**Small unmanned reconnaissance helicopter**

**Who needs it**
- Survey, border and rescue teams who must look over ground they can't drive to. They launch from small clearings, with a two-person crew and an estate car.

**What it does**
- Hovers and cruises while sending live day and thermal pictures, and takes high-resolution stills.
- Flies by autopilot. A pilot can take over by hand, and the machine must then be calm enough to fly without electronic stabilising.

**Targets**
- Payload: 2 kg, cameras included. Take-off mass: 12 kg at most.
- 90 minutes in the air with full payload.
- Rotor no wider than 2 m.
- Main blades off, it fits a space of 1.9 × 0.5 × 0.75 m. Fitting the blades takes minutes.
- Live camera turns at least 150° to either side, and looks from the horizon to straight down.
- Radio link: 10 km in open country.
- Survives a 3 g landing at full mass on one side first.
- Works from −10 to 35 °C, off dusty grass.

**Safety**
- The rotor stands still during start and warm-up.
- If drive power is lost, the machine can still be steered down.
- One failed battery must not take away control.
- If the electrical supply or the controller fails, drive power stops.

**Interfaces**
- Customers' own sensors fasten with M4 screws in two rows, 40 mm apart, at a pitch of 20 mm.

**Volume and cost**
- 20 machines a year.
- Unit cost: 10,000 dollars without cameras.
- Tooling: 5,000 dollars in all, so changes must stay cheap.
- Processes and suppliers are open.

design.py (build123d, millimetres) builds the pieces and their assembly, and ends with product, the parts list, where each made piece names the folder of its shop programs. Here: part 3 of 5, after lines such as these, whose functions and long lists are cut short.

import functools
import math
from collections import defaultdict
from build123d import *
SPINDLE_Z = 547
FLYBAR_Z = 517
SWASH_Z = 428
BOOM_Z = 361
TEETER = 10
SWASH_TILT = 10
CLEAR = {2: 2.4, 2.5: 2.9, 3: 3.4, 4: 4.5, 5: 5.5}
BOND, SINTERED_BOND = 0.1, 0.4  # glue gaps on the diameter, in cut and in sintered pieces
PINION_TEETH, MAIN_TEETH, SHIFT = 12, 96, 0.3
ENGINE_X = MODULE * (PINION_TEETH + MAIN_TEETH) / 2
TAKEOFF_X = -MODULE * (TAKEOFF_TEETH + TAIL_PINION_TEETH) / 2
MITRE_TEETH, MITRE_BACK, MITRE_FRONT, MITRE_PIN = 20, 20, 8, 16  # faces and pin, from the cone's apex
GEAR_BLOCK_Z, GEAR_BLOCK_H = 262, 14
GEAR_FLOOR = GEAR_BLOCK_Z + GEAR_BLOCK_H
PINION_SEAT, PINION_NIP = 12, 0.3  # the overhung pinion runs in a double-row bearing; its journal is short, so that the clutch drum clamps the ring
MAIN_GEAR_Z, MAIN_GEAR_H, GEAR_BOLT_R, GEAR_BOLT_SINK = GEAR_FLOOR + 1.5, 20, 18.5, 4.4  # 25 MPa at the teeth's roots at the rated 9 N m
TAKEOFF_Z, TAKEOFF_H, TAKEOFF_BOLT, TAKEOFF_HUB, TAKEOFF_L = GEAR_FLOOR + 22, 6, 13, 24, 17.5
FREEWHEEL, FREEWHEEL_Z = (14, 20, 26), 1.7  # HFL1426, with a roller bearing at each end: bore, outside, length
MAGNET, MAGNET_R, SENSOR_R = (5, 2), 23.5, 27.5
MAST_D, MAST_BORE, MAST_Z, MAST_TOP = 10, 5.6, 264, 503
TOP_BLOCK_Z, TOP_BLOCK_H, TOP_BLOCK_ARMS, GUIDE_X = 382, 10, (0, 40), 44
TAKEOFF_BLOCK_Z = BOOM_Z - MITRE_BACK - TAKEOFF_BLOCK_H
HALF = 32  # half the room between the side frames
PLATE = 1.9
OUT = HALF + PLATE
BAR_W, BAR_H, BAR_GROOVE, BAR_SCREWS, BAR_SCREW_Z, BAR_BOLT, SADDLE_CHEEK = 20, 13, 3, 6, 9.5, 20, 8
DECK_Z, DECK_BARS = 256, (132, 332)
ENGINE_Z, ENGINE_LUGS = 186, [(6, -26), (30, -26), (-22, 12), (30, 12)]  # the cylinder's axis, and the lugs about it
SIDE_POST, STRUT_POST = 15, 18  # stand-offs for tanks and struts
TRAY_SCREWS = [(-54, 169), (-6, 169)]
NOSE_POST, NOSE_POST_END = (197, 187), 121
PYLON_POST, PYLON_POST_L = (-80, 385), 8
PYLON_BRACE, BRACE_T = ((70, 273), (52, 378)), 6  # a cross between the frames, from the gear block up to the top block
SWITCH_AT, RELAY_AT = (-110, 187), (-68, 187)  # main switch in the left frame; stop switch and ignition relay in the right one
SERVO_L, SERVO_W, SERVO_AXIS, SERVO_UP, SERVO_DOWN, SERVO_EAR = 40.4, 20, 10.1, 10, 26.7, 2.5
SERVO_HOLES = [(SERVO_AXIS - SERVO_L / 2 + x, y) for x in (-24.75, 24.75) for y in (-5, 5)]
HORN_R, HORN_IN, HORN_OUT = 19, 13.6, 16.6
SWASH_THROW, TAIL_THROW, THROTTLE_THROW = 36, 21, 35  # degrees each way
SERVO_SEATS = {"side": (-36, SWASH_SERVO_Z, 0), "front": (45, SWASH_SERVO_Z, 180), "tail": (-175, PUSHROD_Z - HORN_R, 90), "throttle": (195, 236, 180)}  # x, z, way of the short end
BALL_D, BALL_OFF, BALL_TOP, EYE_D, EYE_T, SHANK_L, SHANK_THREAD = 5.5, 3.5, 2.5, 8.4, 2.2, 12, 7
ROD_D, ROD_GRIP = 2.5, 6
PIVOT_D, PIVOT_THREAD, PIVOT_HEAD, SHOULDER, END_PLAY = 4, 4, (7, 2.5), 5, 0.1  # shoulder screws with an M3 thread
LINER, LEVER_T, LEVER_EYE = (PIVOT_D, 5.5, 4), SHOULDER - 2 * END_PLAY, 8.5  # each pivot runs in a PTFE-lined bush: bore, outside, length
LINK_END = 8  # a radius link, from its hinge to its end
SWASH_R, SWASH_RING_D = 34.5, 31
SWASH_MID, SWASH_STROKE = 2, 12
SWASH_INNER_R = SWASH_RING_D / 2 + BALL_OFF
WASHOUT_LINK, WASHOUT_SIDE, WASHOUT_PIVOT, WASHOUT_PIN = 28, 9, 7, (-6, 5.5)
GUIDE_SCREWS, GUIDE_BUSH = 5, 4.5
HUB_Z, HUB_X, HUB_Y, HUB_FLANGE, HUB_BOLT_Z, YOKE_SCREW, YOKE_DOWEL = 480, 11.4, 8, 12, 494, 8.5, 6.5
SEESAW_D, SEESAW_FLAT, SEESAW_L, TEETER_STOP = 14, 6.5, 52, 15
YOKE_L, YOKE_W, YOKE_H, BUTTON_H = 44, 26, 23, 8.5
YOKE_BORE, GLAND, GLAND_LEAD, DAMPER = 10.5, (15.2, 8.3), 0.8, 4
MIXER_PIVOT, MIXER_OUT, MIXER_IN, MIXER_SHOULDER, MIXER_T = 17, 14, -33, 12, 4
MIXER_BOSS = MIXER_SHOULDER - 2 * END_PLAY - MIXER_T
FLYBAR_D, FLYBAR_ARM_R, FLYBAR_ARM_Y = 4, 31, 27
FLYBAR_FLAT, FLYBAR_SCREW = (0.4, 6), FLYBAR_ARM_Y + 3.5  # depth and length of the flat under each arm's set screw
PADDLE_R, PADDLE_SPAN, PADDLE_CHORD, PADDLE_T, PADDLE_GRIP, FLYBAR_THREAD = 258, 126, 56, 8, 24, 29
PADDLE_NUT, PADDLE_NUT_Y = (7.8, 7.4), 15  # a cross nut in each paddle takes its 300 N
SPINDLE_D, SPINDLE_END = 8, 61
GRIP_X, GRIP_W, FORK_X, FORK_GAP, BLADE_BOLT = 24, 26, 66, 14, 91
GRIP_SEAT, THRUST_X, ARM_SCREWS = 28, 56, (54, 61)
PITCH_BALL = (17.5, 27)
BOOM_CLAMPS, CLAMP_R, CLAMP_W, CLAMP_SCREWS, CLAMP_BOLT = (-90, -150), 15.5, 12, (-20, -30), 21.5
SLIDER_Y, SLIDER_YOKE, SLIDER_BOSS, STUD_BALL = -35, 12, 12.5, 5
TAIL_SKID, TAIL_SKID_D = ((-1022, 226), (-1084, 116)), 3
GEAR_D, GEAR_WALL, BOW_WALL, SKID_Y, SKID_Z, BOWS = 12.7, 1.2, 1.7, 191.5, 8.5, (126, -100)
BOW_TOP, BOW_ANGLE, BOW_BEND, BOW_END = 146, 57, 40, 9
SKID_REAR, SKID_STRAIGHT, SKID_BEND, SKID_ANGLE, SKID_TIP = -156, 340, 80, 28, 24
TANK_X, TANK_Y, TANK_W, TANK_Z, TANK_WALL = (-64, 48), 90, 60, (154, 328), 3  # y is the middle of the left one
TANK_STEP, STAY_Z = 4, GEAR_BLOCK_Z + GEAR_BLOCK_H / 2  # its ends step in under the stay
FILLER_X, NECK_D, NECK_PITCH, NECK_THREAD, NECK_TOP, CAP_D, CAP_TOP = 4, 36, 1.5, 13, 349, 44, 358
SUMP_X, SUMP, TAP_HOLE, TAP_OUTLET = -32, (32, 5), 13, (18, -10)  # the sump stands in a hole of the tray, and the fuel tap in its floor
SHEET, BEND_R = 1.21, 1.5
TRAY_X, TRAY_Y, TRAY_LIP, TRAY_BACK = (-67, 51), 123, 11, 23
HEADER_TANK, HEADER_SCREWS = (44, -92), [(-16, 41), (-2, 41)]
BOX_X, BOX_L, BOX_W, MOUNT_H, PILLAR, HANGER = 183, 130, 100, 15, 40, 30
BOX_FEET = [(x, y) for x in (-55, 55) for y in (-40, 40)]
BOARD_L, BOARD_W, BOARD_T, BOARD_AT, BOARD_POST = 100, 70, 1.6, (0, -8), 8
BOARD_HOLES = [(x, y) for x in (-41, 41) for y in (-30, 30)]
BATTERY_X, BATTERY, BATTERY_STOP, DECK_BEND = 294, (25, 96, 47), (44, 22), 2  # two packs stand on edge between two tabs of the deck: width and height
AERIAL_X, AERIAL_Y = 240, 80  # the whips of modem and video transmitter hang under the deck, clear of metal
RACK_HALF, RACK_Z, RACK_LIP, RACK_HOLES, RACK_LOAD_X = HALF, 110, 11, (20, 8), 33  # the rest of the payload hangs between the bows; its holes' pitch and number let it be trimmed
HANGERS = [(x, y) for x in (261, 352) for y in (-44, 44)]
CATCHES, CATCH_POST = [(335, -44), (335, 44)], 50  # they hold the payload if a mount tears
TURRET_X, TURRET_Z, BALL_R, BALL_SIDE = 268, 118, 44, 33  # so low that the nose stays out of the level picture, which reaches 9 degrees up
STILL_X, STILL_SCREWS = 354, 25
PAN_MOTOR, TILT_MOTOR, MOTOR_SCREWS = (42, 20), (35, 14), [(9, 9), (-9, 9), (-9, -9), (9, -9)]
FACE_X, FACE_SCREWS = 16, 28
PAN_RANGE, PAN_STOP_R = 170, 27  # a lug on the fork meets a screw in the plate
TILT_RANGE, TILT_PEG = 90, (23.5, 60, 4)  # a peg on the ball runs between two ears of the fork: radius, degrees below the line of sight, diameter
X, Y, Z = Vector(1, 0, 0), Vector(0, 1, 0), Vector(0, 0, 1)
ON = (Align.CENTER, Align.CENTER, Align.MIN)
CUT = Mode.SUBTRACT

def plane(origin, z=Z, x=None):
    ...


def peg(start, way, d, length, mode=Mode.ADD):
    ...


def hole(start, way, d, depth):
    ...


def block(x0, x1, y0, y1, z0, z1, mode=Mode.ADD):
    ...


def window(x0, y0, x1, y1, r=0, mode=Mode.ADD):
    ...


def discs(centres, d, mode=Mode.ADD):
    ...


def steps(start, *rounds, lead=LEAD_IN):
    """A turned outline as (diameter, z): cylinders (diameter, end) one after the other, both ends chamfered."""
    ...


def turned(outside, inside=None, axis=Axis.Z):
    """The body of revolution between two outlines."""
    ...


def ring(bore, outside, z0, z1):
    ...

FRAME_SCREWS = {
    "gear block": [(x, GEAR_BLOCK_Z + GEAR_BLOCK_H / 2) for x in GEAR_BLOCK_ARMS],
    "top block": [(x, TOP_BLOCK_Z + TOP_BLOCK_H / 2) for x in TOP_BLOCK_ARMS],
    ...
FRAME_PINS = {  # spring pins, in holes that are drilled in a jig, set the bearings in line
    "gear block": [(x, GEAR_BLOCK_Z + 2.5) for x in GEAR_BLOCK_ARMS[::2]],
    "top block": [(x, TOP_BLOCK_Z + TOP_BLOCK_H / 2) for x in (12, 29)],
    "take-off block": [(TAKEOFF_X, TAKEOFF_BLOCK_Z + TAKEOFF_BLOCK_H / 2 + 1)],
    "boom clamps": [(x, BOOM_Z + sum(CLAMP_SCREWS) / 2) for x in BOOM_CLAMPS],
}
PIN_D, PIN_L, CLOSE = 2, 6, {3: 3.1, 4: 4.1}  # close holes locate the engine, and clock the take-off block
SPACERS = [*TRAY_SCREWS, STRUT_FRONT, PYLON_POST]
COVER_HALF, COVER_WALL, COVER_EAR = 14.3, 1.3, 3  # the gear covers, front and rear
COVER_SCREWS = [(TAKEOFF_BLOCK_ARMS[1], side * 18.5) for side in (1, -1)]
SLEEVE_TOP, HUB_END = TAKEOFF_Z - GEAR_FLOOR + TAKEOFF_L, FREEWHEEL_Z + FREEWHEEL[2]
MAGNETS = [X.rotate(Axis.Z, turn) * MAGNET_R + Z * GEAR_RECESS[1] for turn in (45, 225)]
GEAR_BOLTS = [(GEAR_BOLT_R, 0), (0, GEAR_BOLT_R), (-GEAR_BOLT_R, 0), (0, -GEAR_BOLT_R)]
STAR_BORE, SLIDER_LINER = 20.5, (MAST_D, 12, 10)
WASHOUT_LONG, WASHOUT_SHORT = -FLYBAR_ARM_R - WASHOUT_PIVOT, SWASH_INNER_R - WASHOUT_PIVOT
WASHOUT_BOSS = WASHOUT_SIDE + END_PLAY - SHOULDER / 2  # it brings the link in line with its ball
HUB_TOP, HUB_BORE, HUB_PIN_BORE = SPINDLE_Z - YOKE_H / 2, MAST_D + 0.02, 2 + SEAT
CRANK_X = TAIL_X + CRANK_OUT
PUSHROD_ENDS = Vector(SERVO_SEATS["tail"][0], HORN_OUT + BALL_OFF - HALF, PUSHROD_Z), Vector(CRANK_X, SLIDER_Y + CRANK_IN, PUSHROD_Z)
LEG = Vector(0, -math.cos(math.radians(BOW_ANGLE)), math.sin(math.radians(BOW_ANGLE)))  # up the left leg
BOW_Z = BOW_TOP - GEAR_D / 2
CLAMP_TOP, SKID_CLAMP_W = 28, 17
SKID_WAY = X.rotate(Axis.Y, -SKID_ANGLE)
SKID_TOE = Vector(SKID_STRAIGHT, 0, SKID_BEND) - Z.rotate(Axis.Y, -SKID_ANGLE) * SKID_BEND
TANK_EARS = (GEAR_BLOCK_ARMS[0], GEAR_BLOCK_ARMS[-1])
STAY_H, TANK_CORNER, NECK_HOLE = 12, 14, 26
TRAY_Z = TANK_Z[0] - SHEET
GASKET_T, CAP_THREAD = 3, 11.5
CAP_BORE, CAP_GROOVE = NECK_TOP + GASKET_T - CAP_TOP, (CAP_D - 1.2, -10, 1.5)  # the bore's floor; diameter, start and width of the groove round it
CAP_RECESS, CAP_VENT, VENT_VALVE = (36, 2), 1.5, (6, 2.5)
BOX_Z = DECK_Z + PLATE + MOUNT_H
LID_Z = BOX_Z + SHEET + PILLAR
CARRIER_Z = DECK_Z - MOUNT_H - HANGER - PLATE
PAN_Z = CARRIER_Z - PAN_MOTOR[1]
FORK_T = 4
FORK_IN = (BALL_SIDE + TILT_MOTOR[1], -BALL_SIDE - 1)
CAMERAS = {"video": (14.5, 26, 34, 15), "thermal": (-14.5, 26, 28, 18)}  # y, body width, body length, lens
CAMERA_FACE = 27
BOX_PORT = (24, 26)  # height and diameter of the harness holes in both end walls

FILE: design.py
def make_servo_arm():
    with BuildPart() as arm:
        peg((0, 0, SERVO_UP - 4.3), Z, 5.9, 7)
        peg((0, 0, SERVO_UP + 1.7), Z, 9, HORN_OUT - SERVO_UP - 1.7)
        with BuildSketch(Plane.XY.offset(HORN_IN)):
            SlotCenterPoint((HORN_R / 2, 0), (HORN_R, 0), 6)
            discs([(HORN_R, 0)], 2, CUT)
        extrude(amount=HORN_OUT - HORN_IN)
        peg((0, 0, HORN_OUT), Z, 5.4, 1.5)
    return arm.part


CYLINDER_X, THROTTLE_AT, ENGINE_TOP = 74, (74, -46, 19), 57  # about the crankshaft, at the cylinder's height
SILENCER_BOLTS = (-14, 14)


def make_engine():
    with BuildPart() as engine:
        peg((0, 0, -42), Z, 58, 70)  # crankcase
        for x, z in ENGINE_LUGS:
            peg((x, -HALF, z), Y, 10, 2 * HALF)
        add(turned([(70, -62), (84, -56), (84, -42)]))  # pull starter
        add(turned([(60, 26), (100, 28), (100, 50), (84, ENGINE_TOP)]))  # flywheel fan's cover
        block(30, 116, -27, 27, 28, 48)  # cooling duct
        peg((0, 0, 0), X, 42, 118)
        for x in range(46, 118, 7):
            block(x, x + 2, -27, 27, -27, 29)  # fins
        peg((118, 0, 0), X, 16, 28)  # plug cap
        block(CYLINDER_X - 20, CYLINDER_X + 20, 0, 37, -12, 12)  # exhaust flange
        block(CYLINDER_X - 15, CYLINDER_X + 15, -62, 0, -16, THROTTLE_AT[2])  # carburettor
        peg((CYLINDER_X, -62, 0), -Y, 36, 22)  # air filter
        for x, z in ENGINE_LUGS:
            for side in (1, -1):
                hole((x, side * HALF, z), -Y * side, 4, 10)
        for x in SILENCER_BOLTS:
            hole((CYLINDER_X + x, 37, 0), -Y, 5, 12)
        hole((CYLINDER_X, 37, 0), -Y, 15, 14)
        hole((0, 0, ENGINE_TOP), -Z, 15.06, 40)
        hole(THROTTLE_AT, -Z, 5.06, 14)
    return engine.part


def make_crankshaft():
    return turned([(15, ENGINE_TOP - 39.9), (15, ENGINE_TOP + 1), (8, ENGINE_TOP + 1), (8, ENGINE_TOP + 10)])


def make_throttle_lever():
    with BuildPart() as part:
        peg((0, 0, -13.9), Z, 5, 15)
        with BuildSketch(Plane.XY.offset(0.5)):
            SlotCenterPoint((0, -HORN_R / 2), (0, -HORN_R), 7)
            discs([(0, -HORN_R)], 2, CUT)
        extrude(amount=4)
    return part.part


def make_starter_handle():
    with BuildPart() as handle:
        with BuildSketch(Plane((0, -54, -75), x_dir=X.rotate(Axis.Y, 50), z_dir=-Y)):
            window(-18, -7, 34, 7, 4)
        extrude(amount=12)
        peg((0, -55, -75), (0, 20, 17), 8, 26)
        add(turned([(70, -62), (84, -56), (84, -42)]), mode=CUT)
    return handle.part


def make_silencer():
    with BuildPart() as can:
        with BuildSketch(Plane.YZ.offset(-34)):
            window(4, -22, 42, 22, 15)
        extrude(amount=84)
        block(-20, 20, 0, 42, -12, 12)
        peg((36, 23, 0), -Z, 14, 50)
        hole((36, 23, -50), Z, 11, 50)
        hole((0, 0, 0), Y, 15, 30)
        hole((0, 23, 0), X, 16, 42)
        for x in SILENCER_BOLTS:
            hole((x, 0, 0), Y, CLEAR[5], 42)
    return can.part


CLUTCH_Z = ENGINE_Z + ENGINE_TOP + 1


def make_clutch_shoes():
    with BuildPart() as shoes:
        with BuildSketch():
            Circle(27)
            Circle(17, mode=CUT)
            Rectangle(60, 6, mode=CUT)
            Rectangle(16, 40)
            Circle(4, mode=CUT)
        extrude(amount=11)
    return shoes.part


def make_clutch_drum():
    top = GEAR_FLOOR - PINION_SEAT - CLUTCH_Z
    return turned([(57, 1), (57, 14), (16, 14), (16, top - 3), (11, top - 3), (11, top)], [(54, 1), (54, 12.5), (6, 12.5), (6, top)])


def make_gimbal_motor(size, rotor):
    """The stator's face is at z = 0, the rotor's at its height. The shaft is hollow."""
    d, height = size
    with BuildPart() as half:
        if rotor:
            add(turned([(10, 0.5), (10, height / 2), (d, height / 2), (d, height)], [(7, 0.5), (7, height)]))
        else:
            add(ring(10.06, d, 0, height / 2 - 0.1))
        for u, v in MOTOR_SCREWS:
            hole((u, v, height if rotor else 0), -Z if rotor else Z, 3, 5.5)
    return half.part


def make_camera(name):
    y, width, length, lens = CAMERAS[name]
    with BuildPart() as camera:
        block(-length, 0, -width / 2, width / 2, -width / 2, width / 2)
        peg((0, 0, 0), X, lens, 9)
        hole((9, 0, 0), -X, lens - 3, 1)
    return camera.part


def make_still_camera():
    with BuildPart() as camera:
        block(-24, 24, -38, 38, -28, 0)
        fillet(camera.edges().filter_by(Axis.Z), 5)
        add(turned([(30, -52), (30, -40), (38, -40), (38, -28)]))
        for side in (1, -1):
            hole((0, side * STILL_SCREWS, 0), -Z, 3, 8)
    return camera.part


def make_case(length, width, height, aerial=0):
    """A cased unit on z = 0."""
    with BuildPart() as unit:
        Box(length, width, height, align=ON)
        fillet(unit.edges().filter_by(Axis.Z), 2)
        if aerial:
            peg((length / 2, 0, height / 2), X, 6, aerial)
    return unit.part


def make_battery_strap():
    with BuildPart() as strap:
        with BuildSketch(Plane.XZ):
            window(-BATTERY[0] - 1.2, -PLATE - 1.2, BATTERY[0] + 1.2, BATTERY[2] + 1.2, 1.2)
            window(-BATTERY[0], -PLATE, BATTERY[0], BATTERY[2], 0, CUT)
        extrude(amount=8, both=True)
    return strap.part


def make_whip(length):
    """Its bush passes through a plate that lies on z = 0."""
    return turned([(2, -length), (4, 1 - length), (5, -14), (9, -10), (9, 0), (6, 0), (6, PLATE + 5)])


RELAY, RELAY_EAR = (22, 16, 18), 1.5


def make_relay():
    """Its ear's hole is at the origin."""
    length, width, height = RELAY
    with BuildPart() as relay:
        block(-5 - length, -5, -width / 2, width / 2, 0, height)
        fillet(relay.edges().filter_by(Axis.Z), 1.5)
        with BuildSketch():
            SlotCenterPoint((-4, 0), (0, 0), 9)
            Circle(CLEAR[3] / 2, mode=CUT)
        extrude(amount=RELAY_EAR)
    return relay.part


def make_toggle_switch():
    with BuildPart() as switch:
        block(-6.5, 6.5, -6.3, 6.3, -13, -PLATE)
        peg((0, 0, -PLATE), Z, 6, 5 + PLATE)
        peg((0, 0, 5), Z, 3, 9.5)
        with GridLocations(4.6, 4, 3, 2):
            block(-0.4, 0.4, -1, 1, -17, -13)
    return switch.part


def make_thin_nut(d, flats, height):
    with BuildPart() as nut:
        with BuildSketch():
            RegularPolygon(flats / 2, 6, major_radius=False)
            Circle(d / 2, mode=CUT)
        extrude(amount=height)
    return nut.part


HEADER_PORTS = [((-22, 9.5, -13.8), -X), ((-22, 2, -13.8), -X), ((12, 16, -12), Y)]  # from the left and right tanks, to the carburettor


def make_header_tank():
    with BuildPart() as tank:
        block(-22, 22, -16, 16, -24, 0)
        fillet(tank.edges().filter_by(Axis.Z), 6)
        fillet(tank.faces().sort_by(Axis.Z)[0].edges(), 4)
        block(-21, 3, 0, 46, -2, 0)
        for x, y in HEADER_SCREWS:
            hole((x, y, 0), -Z, CLEAR[3], 2)
        for start, way in HEADER_PORTS:
            peg(Vector(start) - way, way, 5, 8)
    return tank.part


def make_cap_gasket():
    return ring(NECK_HOLE, NECK_D - NECK_PITCH, 0, GASKET_T)


def make_vent_valve():
    """A cartridge with two valves in its passage: one lets air in as the fuel is drawn, the other relieves a warm tank."""
    d, length = VENT_VALVE
    return turned(steps(-7, (8, 0), (d, length)), steps(-7, (2, length), lead=0))


def make_fuel_tap():
    """Its rubber bush is pushed into the tank's floor, which lies on z = 0; its barb points along x."""
    reach, z = TAP_OUTLET
    with BuildPart() as tap:
        add(turned([(11, z - 5), (11, -2), (17, -2), (17, 0), (TAP_HOLE, 0), (TAP_HOLE, TANK_WALL + 0.5), (9, TANK_WALL + 3)]))
        peg((0, 0, z), X, 5, reach)
        block(-9, 9, -1.5, 1.5, z - 10, z - 5)
        hole((0, 0, z - 1.5), Z, 4, 20)
        hole((0, 0, z), X, 3, reach)
    return tap.part


def make_skid_plug():
    spigot = GEAR_D - 2 * GEAR_WALL - BOND
    return turned([(spigot - 1, -9), (spigot, -8), (spigot, 0), (GEAR_D, 0), (GEAR_D - 1, 2), (6, 3.5)])


def make_skid_tip():
    return turned([(5, -9), (5, 1), (3, 2)], [(TAIL_SKID_D + BOND, -9), (TAIL_SKID_D + BOND, 0), (0, 0), (0, 2)])


def make_grommet(seat, bore, outside, panel, front, behind=0):
    """Its front flange lies on z = 0."""
    back = [(outside, -panel - behind), (outside, -panel)] if behind else []
    return turned([*back, (seat, -panel), (seat, 0), (outside, 0), (outside, front)], [(bore, -panel - behind), (bore, front)])


def make_washer(bore, outside, thick):
    return ring(bore, outside, 0, thick)


def make_freewheel():
    return ring(FREEWHEEL[0], FREEWHEEL[1], 0, FREEWHEEL[2])


# ---------------------------------------------------------------- linkage geometry


def about(point, axis, degrees):
    return Pos(point) * Location((0, 0, 0), Vector(axis), degrees) * Pos(-Vector(point))


def at(origin, z=Z, x=None):
    return plane(origin, z, x).location


def spot(place, *point):
    return (place * Pos(*point)).position


def pointing(place, way):
    return spot(place, way) - place.position


def settle(miss, guess=0.0):
    """Where a linkage closes."""
    a, b = guess, guess + 1
    miss_a, miss_b = miss(a), miss(b)
    while abs(miss_b) > 1e-7:
        a, b, miss_a = b, b - miss_b * (b - a) / (miss_b - miss_a), miss_b
        miss_b = miss(b)
    return b


def apart(a, b):
    return (a - b).length


def servo_place(seat, side, outside):
    x, z, way = SERVO_SEATS[seat]
    return at((x, side * (OUT if outside else HALF), z), Y * (side if outside else -side), X.rotate(Axis.Y, -way))


def horn_ball(arm):
    return spot(arm, HORN_R, 0, HORN_OUT + BALL_OFF)


HALVES = (Rot(0, 0, 0), Rot(0, 0, 180))
SWASH = Pos(0, 0, SWASH_Z) * about((0, 0, 0), -Y, SWASH_TILT)
SEESAW_POSE = Pos(0, 0, FLYBAR_Z) * about((0, 0, 0), X, TEETER)
MIXER_X = SEESAW_FLAT + END_PLAY + MIXER_BOSS
MIXER_BALL = MIXER_T + BALL_OFF
TAIL_SERVO_ARM = servo_place("tail", -1, False)
THROTTLE_SERVO_ARM = at(servo_place("throttle", -1, True).position, -Y, -Z)
THROTTLE = Pos(ENGINE_X, 0, ENGINE_Z) * Pos(THROTTLE_AT)
FUEL_TAPS = {side: at((SUMP_X, side * TANK_Y, TANK_Z[0] - SUMP[1]), Z, way) for side, way in ((1, -Y), (-1, X))}
SPEED_SENSOR = Pos(0, -SENSOR_R, GEAR_FLOOR)
SWITCHES = {side: at((SWITCH_AT[0], side * OUT, SWITCH_AT[1]), Y * side) for side in (1, -1)}  # in the open, under the shell's hem
RELAY_PLACE = at((RELAY_AT[0], -HALF, RELAY_AT[1]), Y)
RADIOS = {name: Pos(BOX_X + x, y, LID_Z + SHEET) for name, x, y in (("Modem", -28, 0), ("Video transmitter", 34, -18), ("Receiver", 34, 17))}
CRANK = Pos(CRANK_X, SLIDER_Y, BOOM_Z)
SPANS = {  # from ball to ball, with everything level
    "Servo rod": apart(horn_ball(servo_place("front", 1, False)), Vector(SWASH_R, 0, SWASH_Z + SWASH_MID)),
    "Mixer rod": apart(Vector(MIXER_X + MIXER_BALL, MIXER_PIVOT + MIXER_IN, FLYBAR_Z), Vector(0, -SWASH_INNER_R, SWASH_Z)),
    "Pitch link": apart(Vector(MIXER_X + MIXER_BALL, MIXER_PIVOT + MIXER_OUT, FLYBAR_Z), Vector(*PITCH_BALL, SPINDLE_Z)),
    "Flybar rod": math.hypot(WASHOUT_SIDE + END_PLAY - BALL_OFF, FLYBAR_Z - SWASH_Z - WASHOUT_LINK),
    "Throttle rod": apart(horn_ball(THROTTLE_SERVO_ARM), spot(THROTTLE, 0, -HORN_R, 4.5 + BALL_OFF)),
    "Tail pushrod": apart(*PUSHROD_ENDS),
}
RODS = {name: math.floor(span - 2 * (SHANK_L - ROD_GRIP)) for name, span in SPANS.items()}


def mixer_pose(half, angle):
    return SEESAW_POSE * half * at((MIXER_X, MIXER_PIVOT, 0), X, Y) * Rot(0, 0, angle)


def grip_pose(half, angle):
    return Pos(0, 0, SPINDLE_Z) * half * Rot(angle, 0, 0)


def washout_pose(half, z):
    """The arm's place when the slider stands at z."""
    level = half * at((-WASHOUT_PIVOT, -WASHOUT_SIDE - END_PLAY, z), -Y, -X)
    ball = spot(SWASH * half, -SWASH_INNER_R, 0, 0)
    return level * Rot(0, 0, settle(lambda a: apart(spot(level * Rot(0, 0, a), WASHOUT_SHORT, 0, -END_PLAY - WASHOUT_SIDE), ball) - WASHOUT_LINK))


def flybar_miss(half, z, twist):
    return apart(spot(washout_pose(half, z), WASHOUT_LONG, 0, -BALL_OFF), spot(SEESAW_POSE * Rot(0, twist, 0) * half, FLYBAR_ARM_R, 0, 0)) - SPANS["Flybar rod"]


def flybar_twist(z):
    return settle(lambda twist: flybar_miss(HALVES[0], z, twist))

# ---------------------------------------------------------------- assembly: each copy's place, body and step

PLACES, BODIES = defaultdict(list), defaultdict(list, frame=[])
JOINS, JOINTS, STOPS, LOOPS, ORDER = [], [], [], [], []


def fit(piece, place, body="frame"):
    PLACES[piece].append(place)
    BODIES[body].append(f"{piece}-{len(PLACES[piece])}")
    return BODIES[body][-1]


def put(order, copies, way=Z, travel=60, **more):
    step = {"put": [copies] if isinstance(copies, str) else list(copies), **more}
    order.append(step if more or not order else {**step, "from": tuple(Vector(way).normalized()), "travel": travel})
    return copies


def put_group(order, name, group, way=Z, travel=60, **more):
    order.append({"group": name, "steps": group})
    if len(order) == 1:
        order.append({"put": ["@" + name]})
    else:
        put(order, "@" + name, way, travel, **more)


def screws(order, size, points, way, body="frame"):
    """Cap screws whose heads bear at the points and look along way."""
    return put(order, [fit(f"Screw {size}", at(p, way), body) for p in points], way, float(size.split("x")[1]) + 2)


def nuts(order, d, points, way, body="frame"):
    return put(order, [fit(f"Lock nut M{d}", at(p, way), body) for p in points], way, 12)


def join(how, first, *others):
    JOINS.extend([first, other, how] for other in others)


def joint(name, kind, on, point, axis, span=None, moves=None, **more):
    JOINTS.append({"name": name, "type": kind, "on": on, "moves": moves or name, "at": tuple(Vector(point)), "axis": tuple(Vector(axis)), **({"range": span} if span else {}), **more})


def stops(name, *between):
    STOPS.extend({"joint": name, "at": end, "between": list(between)} for entry in JOINTS if entry["name"] == name for end in entry["range"])


def bearing(order, name, place, housing, turning, still="frame", way=None, travel=30):
    """Sets a ball bearing in its housing with retaining compound, and gives its inner ring."""
    inner, outer = fit(f"Bearing {name} inner", place, turning), fit(f"Bearing {name} outer", place, still)
    put(order, [inner, outer], way or pointing(place, Z), travel)
    join("glue", outer, housing)
    return inner


def pivot(order, shoulder, point, way, body):
    return put(order, fit(f"Pivot screw {shoulder}", at(point, way), body), way, shoulder + 6)


def liner(order, point, way, lever, body):
    join("press", put(order, fit("Pivot bush", at(point - way * LINER[2] / 2, way), body), way, 8), lever)


def ball_link(ball, toward, body):
    """ball: its centre, the way its screw's head looks, and the body that carries it."""
    centre, way, carrier = ball
    along = (toward - centre).normalized()
    return [fit("Link ball", at(centre, way), carrier), fit("Link eye", at(centre, way - along * way.dot(along), along), body)]


def ball_screw(order, ball):
    centre, way, carrier = ball
    return screws(order, "M2x10", [centre + way * BALL_TOP], way, carrier)


def linkage(name, piece, a, b):
    """A rod from ball a to ball b: the rod with its first link, as a group, and the second link."""
    along, group = (b[0] - a[0]).normalized(), []
    put(group, ball_link(a, b[0], name))
    start = (a[0] + b[0]) / 2 - along * RODS[piece] / 2
    put(group, fit(piece, at(start, -along if piece == "Pitch link" else along), name), along, 10)
    joint(name, "ball", a[2], a[0], a[1])
    LOOPS.append({"between": [name, b[2]], "type": "ball", "at": tuple(b[0]), "axis": tuple(b[1])})
    return group, ball_link(b, a[0], name), along


def link_up(order, name, piece, a, b, way):
    group, far, along = linkage(name, piece, a, b)
    put(group, far, along, 10)
    put_group(order, name, group, way, 40)
    ball_screw(order, a)
    ball_screw(order, b)


def radius_link(order, name, seat, axis, carrier, ball, stud, way):
    """A link that is hinged at one end, on a screw that stands on seat along axis, and has a ball at the other."""
    knee, group = seat + axis * SHOULDER / 2, []
    along = (ball[0] - knee).normalized()
    liner(group, knee, axis, put(group, fit("Radius link", at(knee, axis, along), name)), name)
    put(group, fit(f"Stud M2.5x{stud}", at(knee + along * (LINK_END - 4.5 + stud), along), name), along, 10)
    put(group, ball_link(ball, knee, name), along, 10)
    put_group(order, name, group, way, 25)
    pivot(order, SHOULDER, seat, axis, carrier)
    joint(name, "hinge", carrier, knee, axis)
    LOOPS.append({"between": [name, ball[2]], "type": "ball", "at": tuple(ball[0]), "axis": tuple(ball[1])})


SERVOS, NEUTRAL, ARM_UP = {}, {}, {}


def servo(order, name, place, arm, span):
    up = pointing(place, Z)
    case = put(order, fit("Servo", place), up, 45)
    (head, out), (nut, inward) = sorted(((SERVO_EAR, up), (-PLATE, -up)), key=lambda face: -face[1].Y * place.position.Y)  # heads outside the frame
    screws(order, "M3x10", [spot(place, x, y, head) for x, y in SERVO_HOLES], out)
    nuts(order, 3, [spot(place, x, y, nut) for x, y in SERVO_HOLES], inward)
    SERVOS[name] = [case, put(order, fit("Servo arm", arm, name), up, 15)]
    joint(name, "hinge", "frame", place.position, up, span)


def swash_servo(order, name, place, azimuth):
    """Gives the balls at both ends of its rod."""
    corner = SWASH * Rot(0, 0, azimuth)
    top = spot(corner, SWASH_R, 0, 0)
    angle, level = (settle(lambda a: apart(horn_ball(place * Rot(0, 0, a)), ball) - SPANS["Servo rod"]) for ball in (top, spot(Rot(0, 0, azimuth), SWASH_R, 0, SWASH_Z + SWASH_MID)))
    arm = place * Rot(0, 0, angle)
    servo(order, name, place, arm, [round(level - angle + side * SWASH_THROW, 1) for side in (-1, 1)])
    NEUTRAL[name], ARM_UP[name] = level - angle, round(pointing(place, Y).Z)
    return (horn_ball(arm), pointing(place, Z), name), (top, pointing(corner, X), "swashplate")


def frame_screws(order, side, *groups):
    return screws(order, "M3x8", [(x, side * OUT, z) for name in groups for x, z in FRAME_SCREWS[name]], Y * side)


def assemble_drive():
    engine = Pos(ENGINE_X, 0, ENGINE_Z)
    put(ORDER, [fit("Engine", engine), fit("Crankshaft", engine, "engine"), fit("Throttle lever", THROTTLE, "throttle"), fit("Starter handle", engine)])
    put(ORDER, [fit(piece, Pos(ENGINE_X, 0, CLUTCH_Z), body) for piece, body in (("Clutch shoes", "engine"), ("Clutch drum", "clutch drum"))])
    group = []
    gear_block = put(group, fit("Gear block", Pos(0, 0, GEAR_BLOCK_Z)))
    seat = Pos(ENGINE_X, 0, GEAR_FLOOR - PINION_SEAT)
    join("glue", put(group, [fit("Pinion bearing inner", seat, "clutch drum"), fit("Pinion bearing outer", seat)], Z, 30)[1], gear_block)
    bearing(group, "6900", Pos(0, 0, GEAR_FLOOR - 6), gear_block, "main rotor")
    bearing(group, "686", Pos(TAKEOFF_X, 0, GEAR_FLOOR - 5), gear_block, "take-off")
    join("glue", gear_block, put(group, fit("Speed sensor", SPEED_SENSOR), Z, 10))
    put_group(ORDER, "gear block", group)
    put(ORDER, fit("Engine pinion", Pos(ENGINE_X, 0, GEAR_FLOOR) * Rot(0, 0, 180 / PINION_TEETH), "clutch drum"))
    group, unit = [], []
    put(group, fit("Freewheel sleeve", Pos(0, 0, GEAR_FLOOR), "main rotor"))
    put(unit, fit("Main gear", Pos(0, 0, MAIN_GEAR_Z), "main gear"))
    put(unit, [fit("Magnet", Pos(centre + Z * MAIN_GEAR_Z), "main gear") for centre in MAGNETS], -Z, 5)
    hub = put(unit, fit("Freewheel hub", Pos(0, 0, GEAR_FLOOR), "main gear"), -Z, 25)
    freewheel = put(unit, fit("Freewheel", Pos(0, 0, GEAR_FLOOR + FREEWHEEL_Z), "main gear"))
    screws(unit, "M3x16", [(x, y, MAIN_GEAR_Z + MAIN_GEAR_H - GEAR_BOLT_SINK) for x, y in GEAR_BOLTS], Z, "main gear")
    put_group(group, "main gear", unit)
    put_group(ORDER, "freewheel", group)
    join("press", freewheel, hub)
    put(ORDER, fit("Take-off gear", Pos(0, 0, TAKEOFF_Z), "main rotor"))
    put(ORDER, fit("Mast", Pos(0, 0, MAST_Z), "main rotor"))
    screws(ORDER, "M3x30", [(0, -TAKEOFF_HUB / 2, TAKEOFF_Z + TAKEOFF_BOLT)], -Y, "main rotor")
    nuts(ORDER, 3, [(0, TAKEOFF_HUB / 2, TAKEOFF_Z + TAKEOFF_BOLT)], Y, "main rotor")
    shaft = put(ORDER, fit("Take-off shaft", Pos(TAKEOFF_X, 0, GEAR_FLOOR), "take-off"))
    group = []
    holder = put(group, fit("Take-off block", Pos(TAKEOFF_X, 0, TAKEOFF_BLOCK_Z)))
    bearing(group, "686", Pos(TAKEOFF_X, 0, BOOM_Z - MITRE_BACK - 5), holder, "take-off")
    put_group(ORDER, "take-off block", group)
    mitre = put(ORDER, fit("Mitre gear 6", at((TAKEOFF_X, 0, BOOM_Z), -Z), "take-off"))
    join("press", put(ORDER, fit("Spring pin 16", at((TAKEOFF_X, 0, BOOM_Z - MITRE_PIN), Y), "take-off"), Y, 20), mitre, shaft)
    cover = Pos(TAKEOFF_X, 0, BOOM_Z)
    put(ORDER, fit("Take-off cover", cover), Z, 20)
    screws(ORDER, "M3x8", [spot(cover, x, y, COVER_EAR - MITRE_BACK) for x, y in COVER_SCREWS], Z)
    put(ORDER, fit("Mast spacer", Pos(0, 0, GEAR_FLOOR + SLEEVE_TOP), "main rotor"), Z, 200)
    joint("main rotor", "hinge", "frame", (0, 0, SPINDLE_Z), -Z)
    joint("main gear", "hinge", "frame", (0, 0, MAIN_GEAR_Z + MAIN_GEAR_H / 2), -Z)
    joint("clutch drum", "hinge", "frame", (ENGINE_X, 0, GEAR_FLOOR), -Z)
    joint("engine", "hinge", "frame", (ENGINE_X, 0, ENGINE_Z + ENGINE_TOP), -Z)
    joint("take-off", "hinge", "frame", (TAKEOFF_X, 0, BOOM_Z), -Z)


def side_frame(side):
    group = []
    put(group, fit("Side frame", at((0, OUT if side > 0 else -HALF, 0), -Y)))
    put(group, fit("Nose post", at((NOSE_POST[0], side * OUT, NOSE_POST[1]), Y * side)), Y * side, 10)
    screws(group, "M4x10", [(NOSE_POST[0], side * HALF, NOSE_POST[1])], -Y * side)
    put(group, fit("Switch" if side > 0 else "Stop switch", SWITCHES[side]), -Y * side, 20)
    put(group, fit("Switch nut", SWITCHES[side]), Y * side, 20)
    if side < 0:
        put(group, fit("Ignition relay", RELAY_PLACE), Y, 10)
        screws(group, "M3x10", [spot(RELAY_PLACE, 0, 0, -PLATE)], -Y)
        nuts(group, 3, [spot(RELAY_PLACE, 0, 0, RELAY_EAR)], Y)
    return group


def fasten_frame(side, *groups):
    frame = f"Side frame-{1 if side > 0 else 2}"
    blocks = {"gear block": ["Gear block-1"] * 2, "top block": ["Top block-1"] * 2, "take-off block": ["Take-off block-1"], "boom clamps": ["Boom clamp-1", "Boom clamp-2"]}
    pins = [fit(f"Spring pin {PIN_L}", at((x, side * (OUT - PIN_L / 2), z), Y)) for name in blocks for x, z in FRAME_PINS[name]]
    for pin, located in zip(put(ORDER, pins, Y * side, 10), sum(blocks.values(), [])):
        join("press", pin, frame, located)
    screws(ORDER, "M4x10", [(ENGINE_X + x, side * OUT, ENGINE_Z + z) for x, z in ENGINE_LUGS], Y * side)
    frame_screws(ORDER, side, *groups)
    (back, z), middle, (front, z) = FRAME_SCREWS["gear block"]
    screws(ORDER, "M3x8", [(middle[0], side * OUT, z)], Y * side)
    put(ORDER, [fit("Side post", at((x, side * OUT, z), Y * side)) for x in (back, front)], Y * side, 10)
    put(ORDER, fit("Short post", at((PYLON_POST[0], side * OUT, PYLON_POST[1]), Y * side)), Y * side, 10)


def assemble_frame():
    group = side_frame(1)
    low, high = swash_servo(group, "front servo", servo_place("front", 1, False), 0)
    side_rods = {"left": swash_servo(group, "left servo", servo_place("side", 1, True), 120)}
    put_group(ORDER, "left frame", group, Y, 120)
    front_rod, front_link, along = linkage("front rod", "Servo rod", low, high)
    put_group(ORDER, "front rod", front_rod, -Y, 40)
    ball_screw(ORDER, low)
    group = []
    top = put(group, fit("Top block", Pos(0, 0, TOP_BLOCK_Z)))
    bearing(group, "6900", Pos(0, 0, TOP_BLOCK_Z), top, "main rotor", way=-Z)
    put_group(ORDER, "top block", group, Z, 130)
    put(ORDER, [*(fit("Bow saddle", Pos(x, 0, BOW_TOP - BAR_GROOVE)) for x in BOWS), *(fit("Deck bar", Pos(x, 0, DECK_Z)) for x in DECK_BARS),
                *(fit("Frame spacer", at((x, -HALF, z), Y)) for x, z in SPACERS)], -Y, 80)
    foot, head = (Vector(x, 0, z) for x, z in PYLON_BRACE)
    put(ORDER, fit("Pylon brace", at((foot + head) / 2, (head - foot).cross(Y), head - foot)), path=[(12, 0, 0), (0, -80, 0)])
    clamps = put(ORDER, [fit("Boom clamp", at((x, 0, BOOM_Z), X, Y)) for x in BOOM_CLAMPS], -Y, 80)
    groups = [name for name in FRAME_SCREWS if name != "gear block"]
    fasten_frame(1, *groups)
    group = side_frame(-1)
    side_rods["right"] = swash_servo(group, "right servo", servo_place("side", -1, True), -120)
    servo(group, "throttle servo", servo_place("throttle", -1, True), THROTTLE_SERVO_ARM, [-THROTTLE_THROW, THROTTLE_THROW])
    servo(group, "tail servo", servo_place("tail", -1, False), TAIL_SERVO_ARM, [-TAIL_THROW, TAIL_THROW])
    near = (horn_ball(TAIL_SERVO_ARM), Y, "tail servo")
    far = (PUSHROD_ENDS[1], -Z, "bellcrank")
    (front_eye, pushrod), rear_link, aft = linkage("tail pushrod", "Tail pushrod", near, far)
    put(group, front_eye["put"], Y, 20)
    ball_screw(group, near)
    put_group(ORDER, "right frame", group, -Y, 120)
    fasten_frame(-1, *groups)
    put(ORDER, fit("Silencer", Pos(ENGINE_X + CYLINDER_X, 37, ENGINE_Z)), Y)
    screws(ORDER, "M5x50", [(ENGINE_X + CYLINDER_X + x, 37 + 42, ENGINE_Z) for x in SILENCER_BOLTS], Y)
    joint("throttle", "hinge", "frame", THROTTLE.position, Z)
    link_up(ORDER, "throttle rod", "Throttle rod", (horn_ball(THROTTLE_SERVO_ARM), -Y, "throttle servo"), (spot(THROTTLE, 0, -HORN_R, 4.5 + BALL_OFF), Z, "throttle"), Z - Y)
    return clamps, (front_link, along, high, side_rods), (pushrod["put"], rear_link, aft, far)


def assemble_landing_gear():
    group, clamps = [], defaultdict(list)
    for x in BOWS:
        group = []
        put(group, fit("Bow", Pos(x, 0, 0)))
        for side in (1, -1):
            leg = Vector(0, side * LEG.Y, LEG.Z)
            place = at((x, side * SKID_Y, SKID_Z), X, leg.cross(X))
            clamps[side].append(put(group, fit("Skid clamp", place), -leg, 30))
            put(group, fit("Set screw M3x3", at(spot(place, 0, CLAMP_TOP - 9, -GEAR_D / 2 - 3), -X)), -X, 8)
        put_group(ORDER, f"bow at {x}", group, -Z)
    put(ORDER, fit("Payload rack", Pos(0, 0, RACK_Z)), -Z, 40)
    for x in BOWS:
        out = X * math.copysign(1, x)
        screws(ORDER, "M3x30", [Vector(x, side * BAR_BOLT, BOW_Z) + out * BAR_W / 2 for side in (1, -1)], out)
        nuts(ORDER, 3, [Vector(x, side * BAR_BOLT, BOW_Z) - out * (BAR_W / 2 + SHEET) for side in (1, -1)], -out)
    for side in (1, -1):
        heel = Vector(SKID_REAR, side * SKID_Y, SKID_Z)
        skid = put(ORDER, fit("Skid", Pos(heel)), X, 320)
        join("glue", skid, *clamps[side])
        for end, way in ((heel, -X), (heel + SKID_TOE + SKID_WAY * SKID_TIP, SKID_WAY)):
            join("glue", put(ORDER, fit("Skid plug", at(end, way)), way, 15), skid)


def assemble_swashplate(z, front_link, along, front_ball, side_rods):
    group, balls, up = [], [], pointing(SWASH, Z)
    slider = put(group, fit("Washout slider", Pos(0, 0, z), "washout"))
    join("press", put(group, fit("Slider bush", Pos(0, 0, z - SLIDER_LINER[2] / 2), "washout"), Z, 15), slider)
    joint("washout", "slide", "main rotor", (0, 0, z), Z)
    for k, half in enumerate(HALVES, 1):
        arm, out = washout_pose(half, z), pointing(half, -Y)
        unit = []
        liner(unit, spot(arm, 0, 0, LEVER_T / 2), out, put(unit, fit("Washout arm", arm, f"washout arm {k}")), f"washout arm {k}")
        joint(f"washout arm {k}", "hinge", "washout", arm.position, out)
        balls.append((spot(SWASH * half, -SWASH_INNER_R, 0, 0), pointing(SWASH * half, -X), "swash ring"))
        radius_link(unit, f"washout link {k}", spot(arm, WASHOUT_SHORT, 0, -WASHOUT_BOSS), -out, f"washout arm {k}", balls[-1], 18, -out)
        put_group(group, f"washout arm {k}", unit, out, 30)
        pivot(group, SHOULDER, spot(arm, 0, 0, -END_PLAY), out, "washout")
    turning = put(group, fit("Swash ring", SWASH, "swash ring"), -up, 20)
    for ball in balls:
        ball_screw(group, ball)
    inner, lower = bearing(group, "6704", SWASH * Pos(0, 0, -7), turning, "swashplate", "swash ring", -up), []
    sleeve = put(lower, fit("Swash sleeve", SWASH, "swashplate"))
    star = put(lower, fit("Swash star", SWASH, "swashplate"), -up, 20)
    race = put(lower, [fit("Swash race", SWASH, "swashplate"), fit("Swash ball", Pos(0, 0, SWASH_Z), "collective")], up, 20)[0]
    join("glue", sleeve, star, inner, race)
    put_group(group, "lower swashplate", lower, -up, 20)
    put_group(ORDER, "swashplate", group, Z, 100)
    put(ORDER, front_link, along, 20)
    put(ORDER, fit("Guide pin", at(front_ball[0] + front_ball[1] * BALL_TOP, front_ball[1]), "swashplate"), front_ball[1], 14)
    runner = Vector(0, 0, SWASH_Z) + front_ball[1] * ((GUIDE_X + PLATE / 2) / front_ball[1].X)
    put(ORDER, fit("Plain bush", at(runner - front_ball[1] * 5, -front_ball[1]), "guide bush"), front_ball[1], 14)
    put(ORDER, fit("Swash guide", at((GUIDE_X, 0, TOP_BLOCK_Z + TOP_BLOCK_H / 2), X, Y)), X, 15)
    screws(ORDER, "M3x8", [(GUIDE_X + PLATE, side * GUIDE_SCREWS, TOP_BLOCK_Z + TOP_BLOCK_H / 2) for side in (1, -1)], X)
    for name, side in (("left", 1), ("right", -1)):
        link_up(ORDER, f"{name} rod", "Servo rod", *side_rods[name], Y * side)
    centre = (0, 0, SWASH_Z)
    joint("collective", "slide", "frame", centre, Z, [SWASH_MID - SWASH_STROKE, SWASH_MID + SWASH_STROKE])  # blade pitch -7.5 to 12 degrees within the servos' throw
    joint("cyclic", "ball", "collective", centre, up, None, "swashplate")  # the controller keeps it within 14 degrees of level
    joint("swash ring", "hinge", "swashplate", centre, -up)
    joint("guide bush", "slide", "swashplate", runner, front_ball[1])
    LOOPS.append({"between": ["frame", "guide bush"], "type": "slot", "at": tuple(runner), "axis": (1, 0, 0), "along": (0, 0, 1)})


def assemble_head(z):
    flybar, along = SEESAW_POSE * Rot(0, flybar_twist(z), 0), pointing(SEESAW_POSE, Y)
    head, seesaw = [], []
    hub = put(head, fit("Hub", Pos(0, 0, FLYBAR_Z), "main rotor"))
    join("glue", hub, *put(head, [fit("Washout pin", half * Pos(*WASHOUT_PIN, HUB_Z + 7 - 40), "main rotor") for half in HALVES], -Z, 10))
    for way in (X, -X):
        liner(head, Z * FLYBAR_Z + way * (HUB_X - LEVER_T / 2), way, hub, "main rotor")
    bar = put(seesaw, fit("Seesaw", SEESAW_POSE * at((0, 0, 0), Y, X), "teeter"))
    for half in HALVES:
        place = SEESAW_POSE * half * at((0, SEESAW_L / 2, 0), Y)
        join("glue", bar, put(seesaw, [fit("Flybar bearing outer", place, "teeter"), fit("Flybar bearing inner", place, "flybar")], pointing(place, Z), 8)[0])
    put_group(head, "seesaw", seesaw, along, 60)
    for way in (X, -X):
        pivot(head, SHOULDER, Z * FLYBAR_Z + way * SEESAW_FLAT, way, "teeter")
    joint("teeter", "hinge", "main rotor", (0, 0, FLYBAR_Z), X, [-TEETER_STOP - TEETER, TEETER_STOP - TEETER], holds_by="load")
    stops("teeter", bar, hub)
    joint("flybar", "hinge", "teeter", (0, 0, FLYBAR_Z), along)
    put(head, fit("Flybar", flybar * at((0, 0, 0), Y), "flybar"), along, 330)
    join("press", hub, *put(head, [fit("Yoke dowel", Pos(side * YOKE_DOWEL, 0, HUB_TOP - 4), "main rotor") for side in (1, -1)], Z, 10))
    put(head, fit("Yoke", Pos(0, 0, SPINDLE_Z), "main rotor"))
    put(head, fit("Head button", Pos(0, 0, SPINDLE_Z + YOKE_H / 2), "main rotor"))
    screws(head, "M4x35", [(0, side * YOKE_SCREW, SPINDLE_Z + YOKE_H / 2 + BUTTON_H - 4) for side in (1, -1)], Z, "main rotor")
    put(head, fit("Spindle", at((0, 0, SPINDLE_Z), X), "main rotor"), X, 80)
    links = []
    for k, half in enumerate(HALVES, 1):
        out, body, level = pointing(half, X), f"blade {k}", grip_pose(half, 0)
        foot = spot(SWASH * half, 0, -SWASH_INNER_R, 0)
        mixer = mixer_pose(half, settle(lambda a: apart(spot(mixer_pose(half, a), MIXER_IN, 0, MIXER_BALL), foot) - SPANS["Mixer rod"]))
        output = spot(mixer, MIXER_OUT, 0, MIXER_BALL)
        grip = grip_pose(half, settle(lambda a: apart(spot(grip_pose(half, a), *PITCH_BALL, 0), output) - SPANS["Pitch link"]))
        group = []
        arm = put(group, fit("Mixing lever", mixer, f"mixer {k}"))
        for end, way in ((MIXER_T - LINER[2] / 2, out), (LINER[2] / 2 - MIXER_BOSS, -out)):
            liner(group, spot(mixer, 0, 0, end), way, arm, f"mixer {k}")
        put_group(head, f"mixer {k}", group, out, 8)
        pivot(head, MIXER_SHOULDER, spot(SEESAW_POSE * half, SEESAW_FLAT, MIXER_PIVOT, 0), out, "teeter")
        joint(f"mixer {k}", "hinge", "teeter", mixer.position, out)
        for depth in (0.75 * GLAND[1], 0.25 * GLAND[1]):  # squeezed, they fill the gland's length
            put(head, fit("Damper ring", level * at((YOKE_L / 2 - depth, 0, 0), X), "main rotor"), out, 40)
        put(head, fit("Spindle spacer", level * at((YOKE_L / 2, 0, 0), X), "main rotor"), out, 40)
        group = []
        housing = put(group, fit("Blade grip", grip, body))
        bearing(group, "688", grip * at((GRIP_X + GRIP_SEAT - 5, 0, 0), X), housing, "main rotor", body, -out)
        put(group, fit("Grip sleeve", grip * at((GRIP_X + 5, 0, 0), X), body), -out, 25)
        bearing(group, "688", grip * at((GRIP_X, 0, 0), X), housing, "main rotor", body, -out)
        put(group, fit("Pitch arm", grip, body), pointing(grip, Y), 10)
        screws(group, "M3x8", [spot(grip, x, GRIP_W / 2 + 4, 0) for x in ARM_SCREWS], pointing(grip, Y), body)
        put_group(head, f"grip {k}", group, out, 50)
        thrust = grip * at((THRUST_X, 0, 0), X)
        put(head, [fit("Thrust bearing 8 housing", thrust, body), fit("Thrust bearing 8 shaft", thrust, "main rotor")], out, 65)
        put(head, fit("Washer M5", level * at((SPINDLE_END, 0, 0), X), "main rotor"), out, 60)
        screws(head, "M5x12", [spot(level, SPINDLE_END + 1, 0, 0)], out, "main rotor")
        joint(body, "hinge", "main rotor", grip.position, -out)
        link_up(head, f"pitch link {k}", "Pitch link", (output, out, f"mixer {k}"), (spot(grip, *PITCH_BALL, 0), -out, body), pointing(half, Y))
        links.append((half, mixer, foot, grip))
    put_group(ORDER, "rotor head", head, Z, 70)
    screws(ORDER, "M4x22", [(0, -HUB_Y, HUB_BOLT_Z)], -Y, "main rotor")
    nuts(ORDER, 4, [(0, HUB_Y, HUB_BOLT_Z)], Y, "main rotor")
    for k, (half, mixer, foot, grip) in enumerate(links, 1):
        out, across = pointing(half, X), pointing(half, Y)
        link_up(ORDER, f"mixer rod {k}", "Mixer rod", (foot, pointing(SWASH * half, -Y), "swash ring"), (spot(mixer, MIXER_IN, 0, MIXER_BALL), out, f"mixer {k}"), out * 0.2 - across)
        put(ORDER, fit("Flybar arm", flybar * half, "flybar"), pointing(flybar * half, -Y), 270)
        put(ORDER, fit("Set screw M3x3", flybar * half * at((FLYBAR_FLAT[0] - FLYBAR_D / 2 - 3, -FLYBAR_SCREW, 0), -X), "flybar"), pointing(flybar * half, -X), 6)
        link_up(ORDER, f"flybar rod {k}", "Flybar rod", (spot(washout_pose(half, z), WASHOUT_LONG, 0, -BALL_OFF), across, f"washout arm {k}"),
                (spot(flybar * half, FLYBAR_ARM_R, 0, 0), pointing(flybar * half, Y), "flybar"), across + out)
    for half in HALVES:
        group, root = [], flybar * half * Pos(0, PADDLE_R, 0)
        put(ORDER, fit("Jam nut", root * at((0, 0, 0), -Y), "flybar"), pointing(root, Y), 30)
        paddle = put(group, fit("Paddle", root, "flybar"))
        join("glue", put(group, fit("Paddle nut", root * Pos(0, PADDLE_NUT_Y, 0), "flybar"), pointing(root, Z), 10), paddle)
        put_group(ORDER, paddle.lower(), group, pointing(root, Y), 30)
    return [grip for half, mixer, foot, grip in links]


def assemble_tanks():
    for name, side in (("Left", 1), ("Right", -1)):
        group = []
        put(group, fit(f"{name} tray", Pos(0, 0, TRAY_Z)))
        if side < 0:
            header = Pos(*HEADER_TANK, TRAY_Z)
            put(group, fit("Header tank", header), -Z, 20)
            screws(group, "M3x8", [spot(header, x, y, -2) for x, y in HEADER_SCREWS], -Z)
            nuts(group, 3, [spot(header, x, y, SHEET) for x, y in HEADER_SCREWS], Z)
        put_group(ORDER, f"{name.lower()} tray", group, Y * side, 40)
        screws(ORDER, "M3x10", [(x, side * (OUT + SHEET), z) for x, z in TRAY_SCREWS], Y * side)
        group, cap = [], Pos(FILLER_X, side * TANK_Y, CAP_TOP)
        tank = put(group, fit("Tank", Pos(0, side * TANK_Y, 0)))
        put(group, fit("Tank stay", at((0, 0, STAY_Z), Z * side)), Z, 100)
        put_group(ORDER, f"{name.lower()} tank", group, path=[(0, 0, TRAY_LIP + SUMP[1]), (0, 100 * side, 0)])
        screws(ORDER, "M3x10", [(x, side * (OUT + SIDE_POST + 4), STAY_Z) for x in TANK_EARS], Y * side)
        join("press", put(ORDER, fit("Fuel tap", FUEL_TAPS[side]), -Z, 15), tank)
        group = []
        lid = put(group, fit("Tank cap", cap))
        join("press", put(group, fit("Vent valve", cap * Pos(0, 0, CAP_BORE)), -Z, 25), lid)
        put(group, fit("Cap gasket", Pos(FILLER_X, side * TANK_Y, NECK_TOP)), -Z, 20)
        put_group(ORDER, f"{name.lower()} cap", group, Z, 15)


def assemble_avionics():
    group, top = [], DECK_Z + PLATE
    deck = put(group, fit("Deck", Pos(0, 0, DECK_Z)))
    feet = [(BOX_X + x, y) for x, y in BOX_FEET]
    put(group, [fit("Gel mount", Pos(x, y, top)) for x, y in feet], Z, 10)
    screws(group, "M3x6", [(x, y, DECK_Z) for x, y in feet], -Z)
    put(group, [fit("Gel mount", at((x, y, DECK_Z), -Z)) for x, y in HANGERS], -Z, 10)
    screws(group, "M3x6", [(x, y, top) for x, y in HANGERS], Z)
    put(group, [fit(f"{name} aerial", Pos(AERIAL_X, side * AERIAL_Y, DECK_Z)) for name, side in (("Modem", 1), ("Video", -1))], -Z, 10)
    put(group, [fit("Switch nut", Pos(AERIAL_X, side * AERIAL_Y, top)) for side in (1, -1)], Z, 10)
    put_group(ORDER, "deck", group, Z, 40)
    screws(ORDER, "M4x10", [(x, side * BAR_BOLT, top) for x in DECK_BARS for side in (1, -1)], Z)
    group, floor = [], BOX_Z + SHEET
    box = put(group, fit("Avionics box", Pos(BOX_X, 0, BOX_Z)))
    for way in (X, -X):
        put(group, fit("Edge grommet", at(Vector(BOX_X, 0, BOX_Z + BOX_PORT[0]) + way * BOX_L / 2, way)), way, 10)
    posts = [(BOX_X + BOARD_AT[0] + x, BOARD_AT[1] + y) for x, y in BOARD_HOLES]
    put(group, [fit("Short post", Pos(x, y, floor)) for x, y in posts], Z, 50)
    nuts(group, 3, [(x, y, BOX_Z) for x, y in posts], -Z)
    join("glue", box, put(group, fit("Inertial unit", Pos(BOX_X - 24, 38, floor)), Z, 50))
    put(group, fit("Flight board", Pos(BOX_X + BOARD_AT[0], BOARD_AT[1], floor + BOARD_POST)), Z, 50)
    screws(group, "M3x6", [(x, y, floor + BOARD_POST + BOARD_T) for x, y in posts], Z)
    put_group(ORDER, "avionics box", group, Z, 30)
    put(ORDER, [fit("Pillar", Pos(x, y, floor)) for x, y in feet], Z, 50)
    packs = [put(ORDER, fit("Battery", Pos(BATTERY_X + side * BATTERY[0] / 2, 0, top)), Z, 30) for side in (-1, 1)]
    join("tie", put(ORDER, fit("Battery strap", Pos(BATTERY_X, 0, top)), in_place="tied"), *packs, deck)  # it closes by hook and loop
    group, roof = [], LID_Z + SHEET
    lid = put(group, fit("Box lid", Pos(BOX_X, 0, LID_Z)))
    join("glue", lid, *put(group, [fit(name, place) for name, place in RADIOS.items()], Z, 10))
    put_group(ORDER, "lid", group, Z, 25)
    screws(ORDER, "M3x6", [(x, y, roof) for x, y in feet], Z)


def assemble_payload():
    put(ORDER, [fit("Hanger", Pos(x, y, CARRIER_Z + PLATE)) for x, y in HANGERS], -Z, 20)
    group, top, centre = [], CARRIER_Z + PLATE, Vector(TURRET_X, 0, TURRET_Z)
    plate = put(group, fit("Payload plate", Pos(0, 0, CARRIER_Z)))
    join("glue", plate, put(group, fit("Cable bush", Pos(TURRET_X, 0, top)), Z, 10))
    put(group, [fit("Catch post", Pos(x, y, top)) for x, y in CATCHES], Z, 10)
    screws(group, "M3x8", [(x, y, CARRIER_Z) for x, y in CATCHES], -Z)
    put(group, fit("Still camera", Pos(STILL_X, 0, CARRIER_Z)), -Z, 10)
    screws(group, "M3x8", [(STILL_X, side * STILL_SCREWS, top) for side in (1, -1)], Z)
    motor = at((TURRET_X, 0, CARRIER_Z), -Z)
    put(group, [fit("Pan stator", motor), fit("Pan rotor", motor, "camera pan")], -Z, 10)
    screws(group, "M3x6", [(TURRET_X + u, v, top) for u, v in MOTOR_SCREWS], Z)
    stop = screws(group, "M3x16", [(TURRET_X - PAN_STOP_R, 0, top)], Z)[0]
    nuts(group, 3, [(TURRET_X - PAN_STOP_R, 0, CARRIER_Z)], -Z)
    fork = put(group, fit("Turret fork", Pos(centre), "camera pan"), -Z, 10)
    screws(group, "M3x8", [(TURRET_X + u, v, PAN_Z - FORK_T) for u, v in MOTOR_SCREWS], -Z, "camera pan")
    ball, face, motor = [], [], at(centre + Y * FORK_IN[0], -Y)
    shell = put(ball, fit("Camera ball", Pos(centre), "camera tilt"))
    put(ball, [fit("Tilt stator", motor, "camera pan"), fit("Tilt rotor", motor, "camera tilt")], Y, 10)
    screws(ball, "M3x6", [centre + Vector(u, BALL_SIDE - 2.5, v) for u, v in MOTOR_SCREWS], -Y, "camera tilt")
    bearing(ball, "688", at(centre - Y * BALL_SIDE, Y), shell, "camera pan", "camera tilt", -Y, 10)
    front = put(face, fit("Ball face", Pos(centre), "camera tilt"))
    join("glue", front, *put(face, [fit(f"{name.capitalize()} camera", Pos(centre + Vector(CAMERA_FACE, sizes[0], 0)), "camera tilt") for name, sizes in CAMERAS.items()], -X, 20))
    put_group(ball, "ball face", face, X, 40)
    put(ball, [fit("Tapping screw", at(centre + Vector(FACE_X + 3, 0, side * FACE_SCREWS), X), "camera tilt") for side in (1, -1)], X, 30)
    put_group(group, "camera ball", ball, -Z, 60)
    screws(group, "M3x8", [centre + Vector(u, FORK_IN[0] + FORK_T, v) for u, v in MOTOR_SCREWS], Y, "camera pan")
    pin = put(group, fit("Tilt pin", at(centre + Y * (FORK_IN[1] - FORK_T), Y), "camera pan"), -Y, 15)
    join("glue", pin, fork)
    join("press", put(group, fit("Slit cable bush", at(centre + Y * (FORK_IN[1] - FORK_T - 1), -Y), "camera pan"), -Y, 15), pin)
    put_group(ORDER, "payload", group, -Z, 30)
    for x, y in HANGERS:
        put(ORDER, fit("Screw M3x8", at((x, y, CARRIER_Z), -Z)), path=[(0, 0, -10), (0, y, 0)])
    put(ORDER, [fit("Catch washer", Pos(x, y, top + CATCH_POST)) for x, y in CATCHES], Z, 10)
    screws(ORDER, "M3x8", [(x, y, top + CATCH_POST + 1) for x, y in CATCHES], Z)
    joint("camera pan", "hinge", "frame", centre, Z, [-PAN_RANGE, PAN_RANGE])
    joint("camera tilt", "hinge", "camera pan", centre, Y, [0, TILT_RANGE])
    stops("camera pan", fork, stop)
    stops("camera tilt", shell, fork)
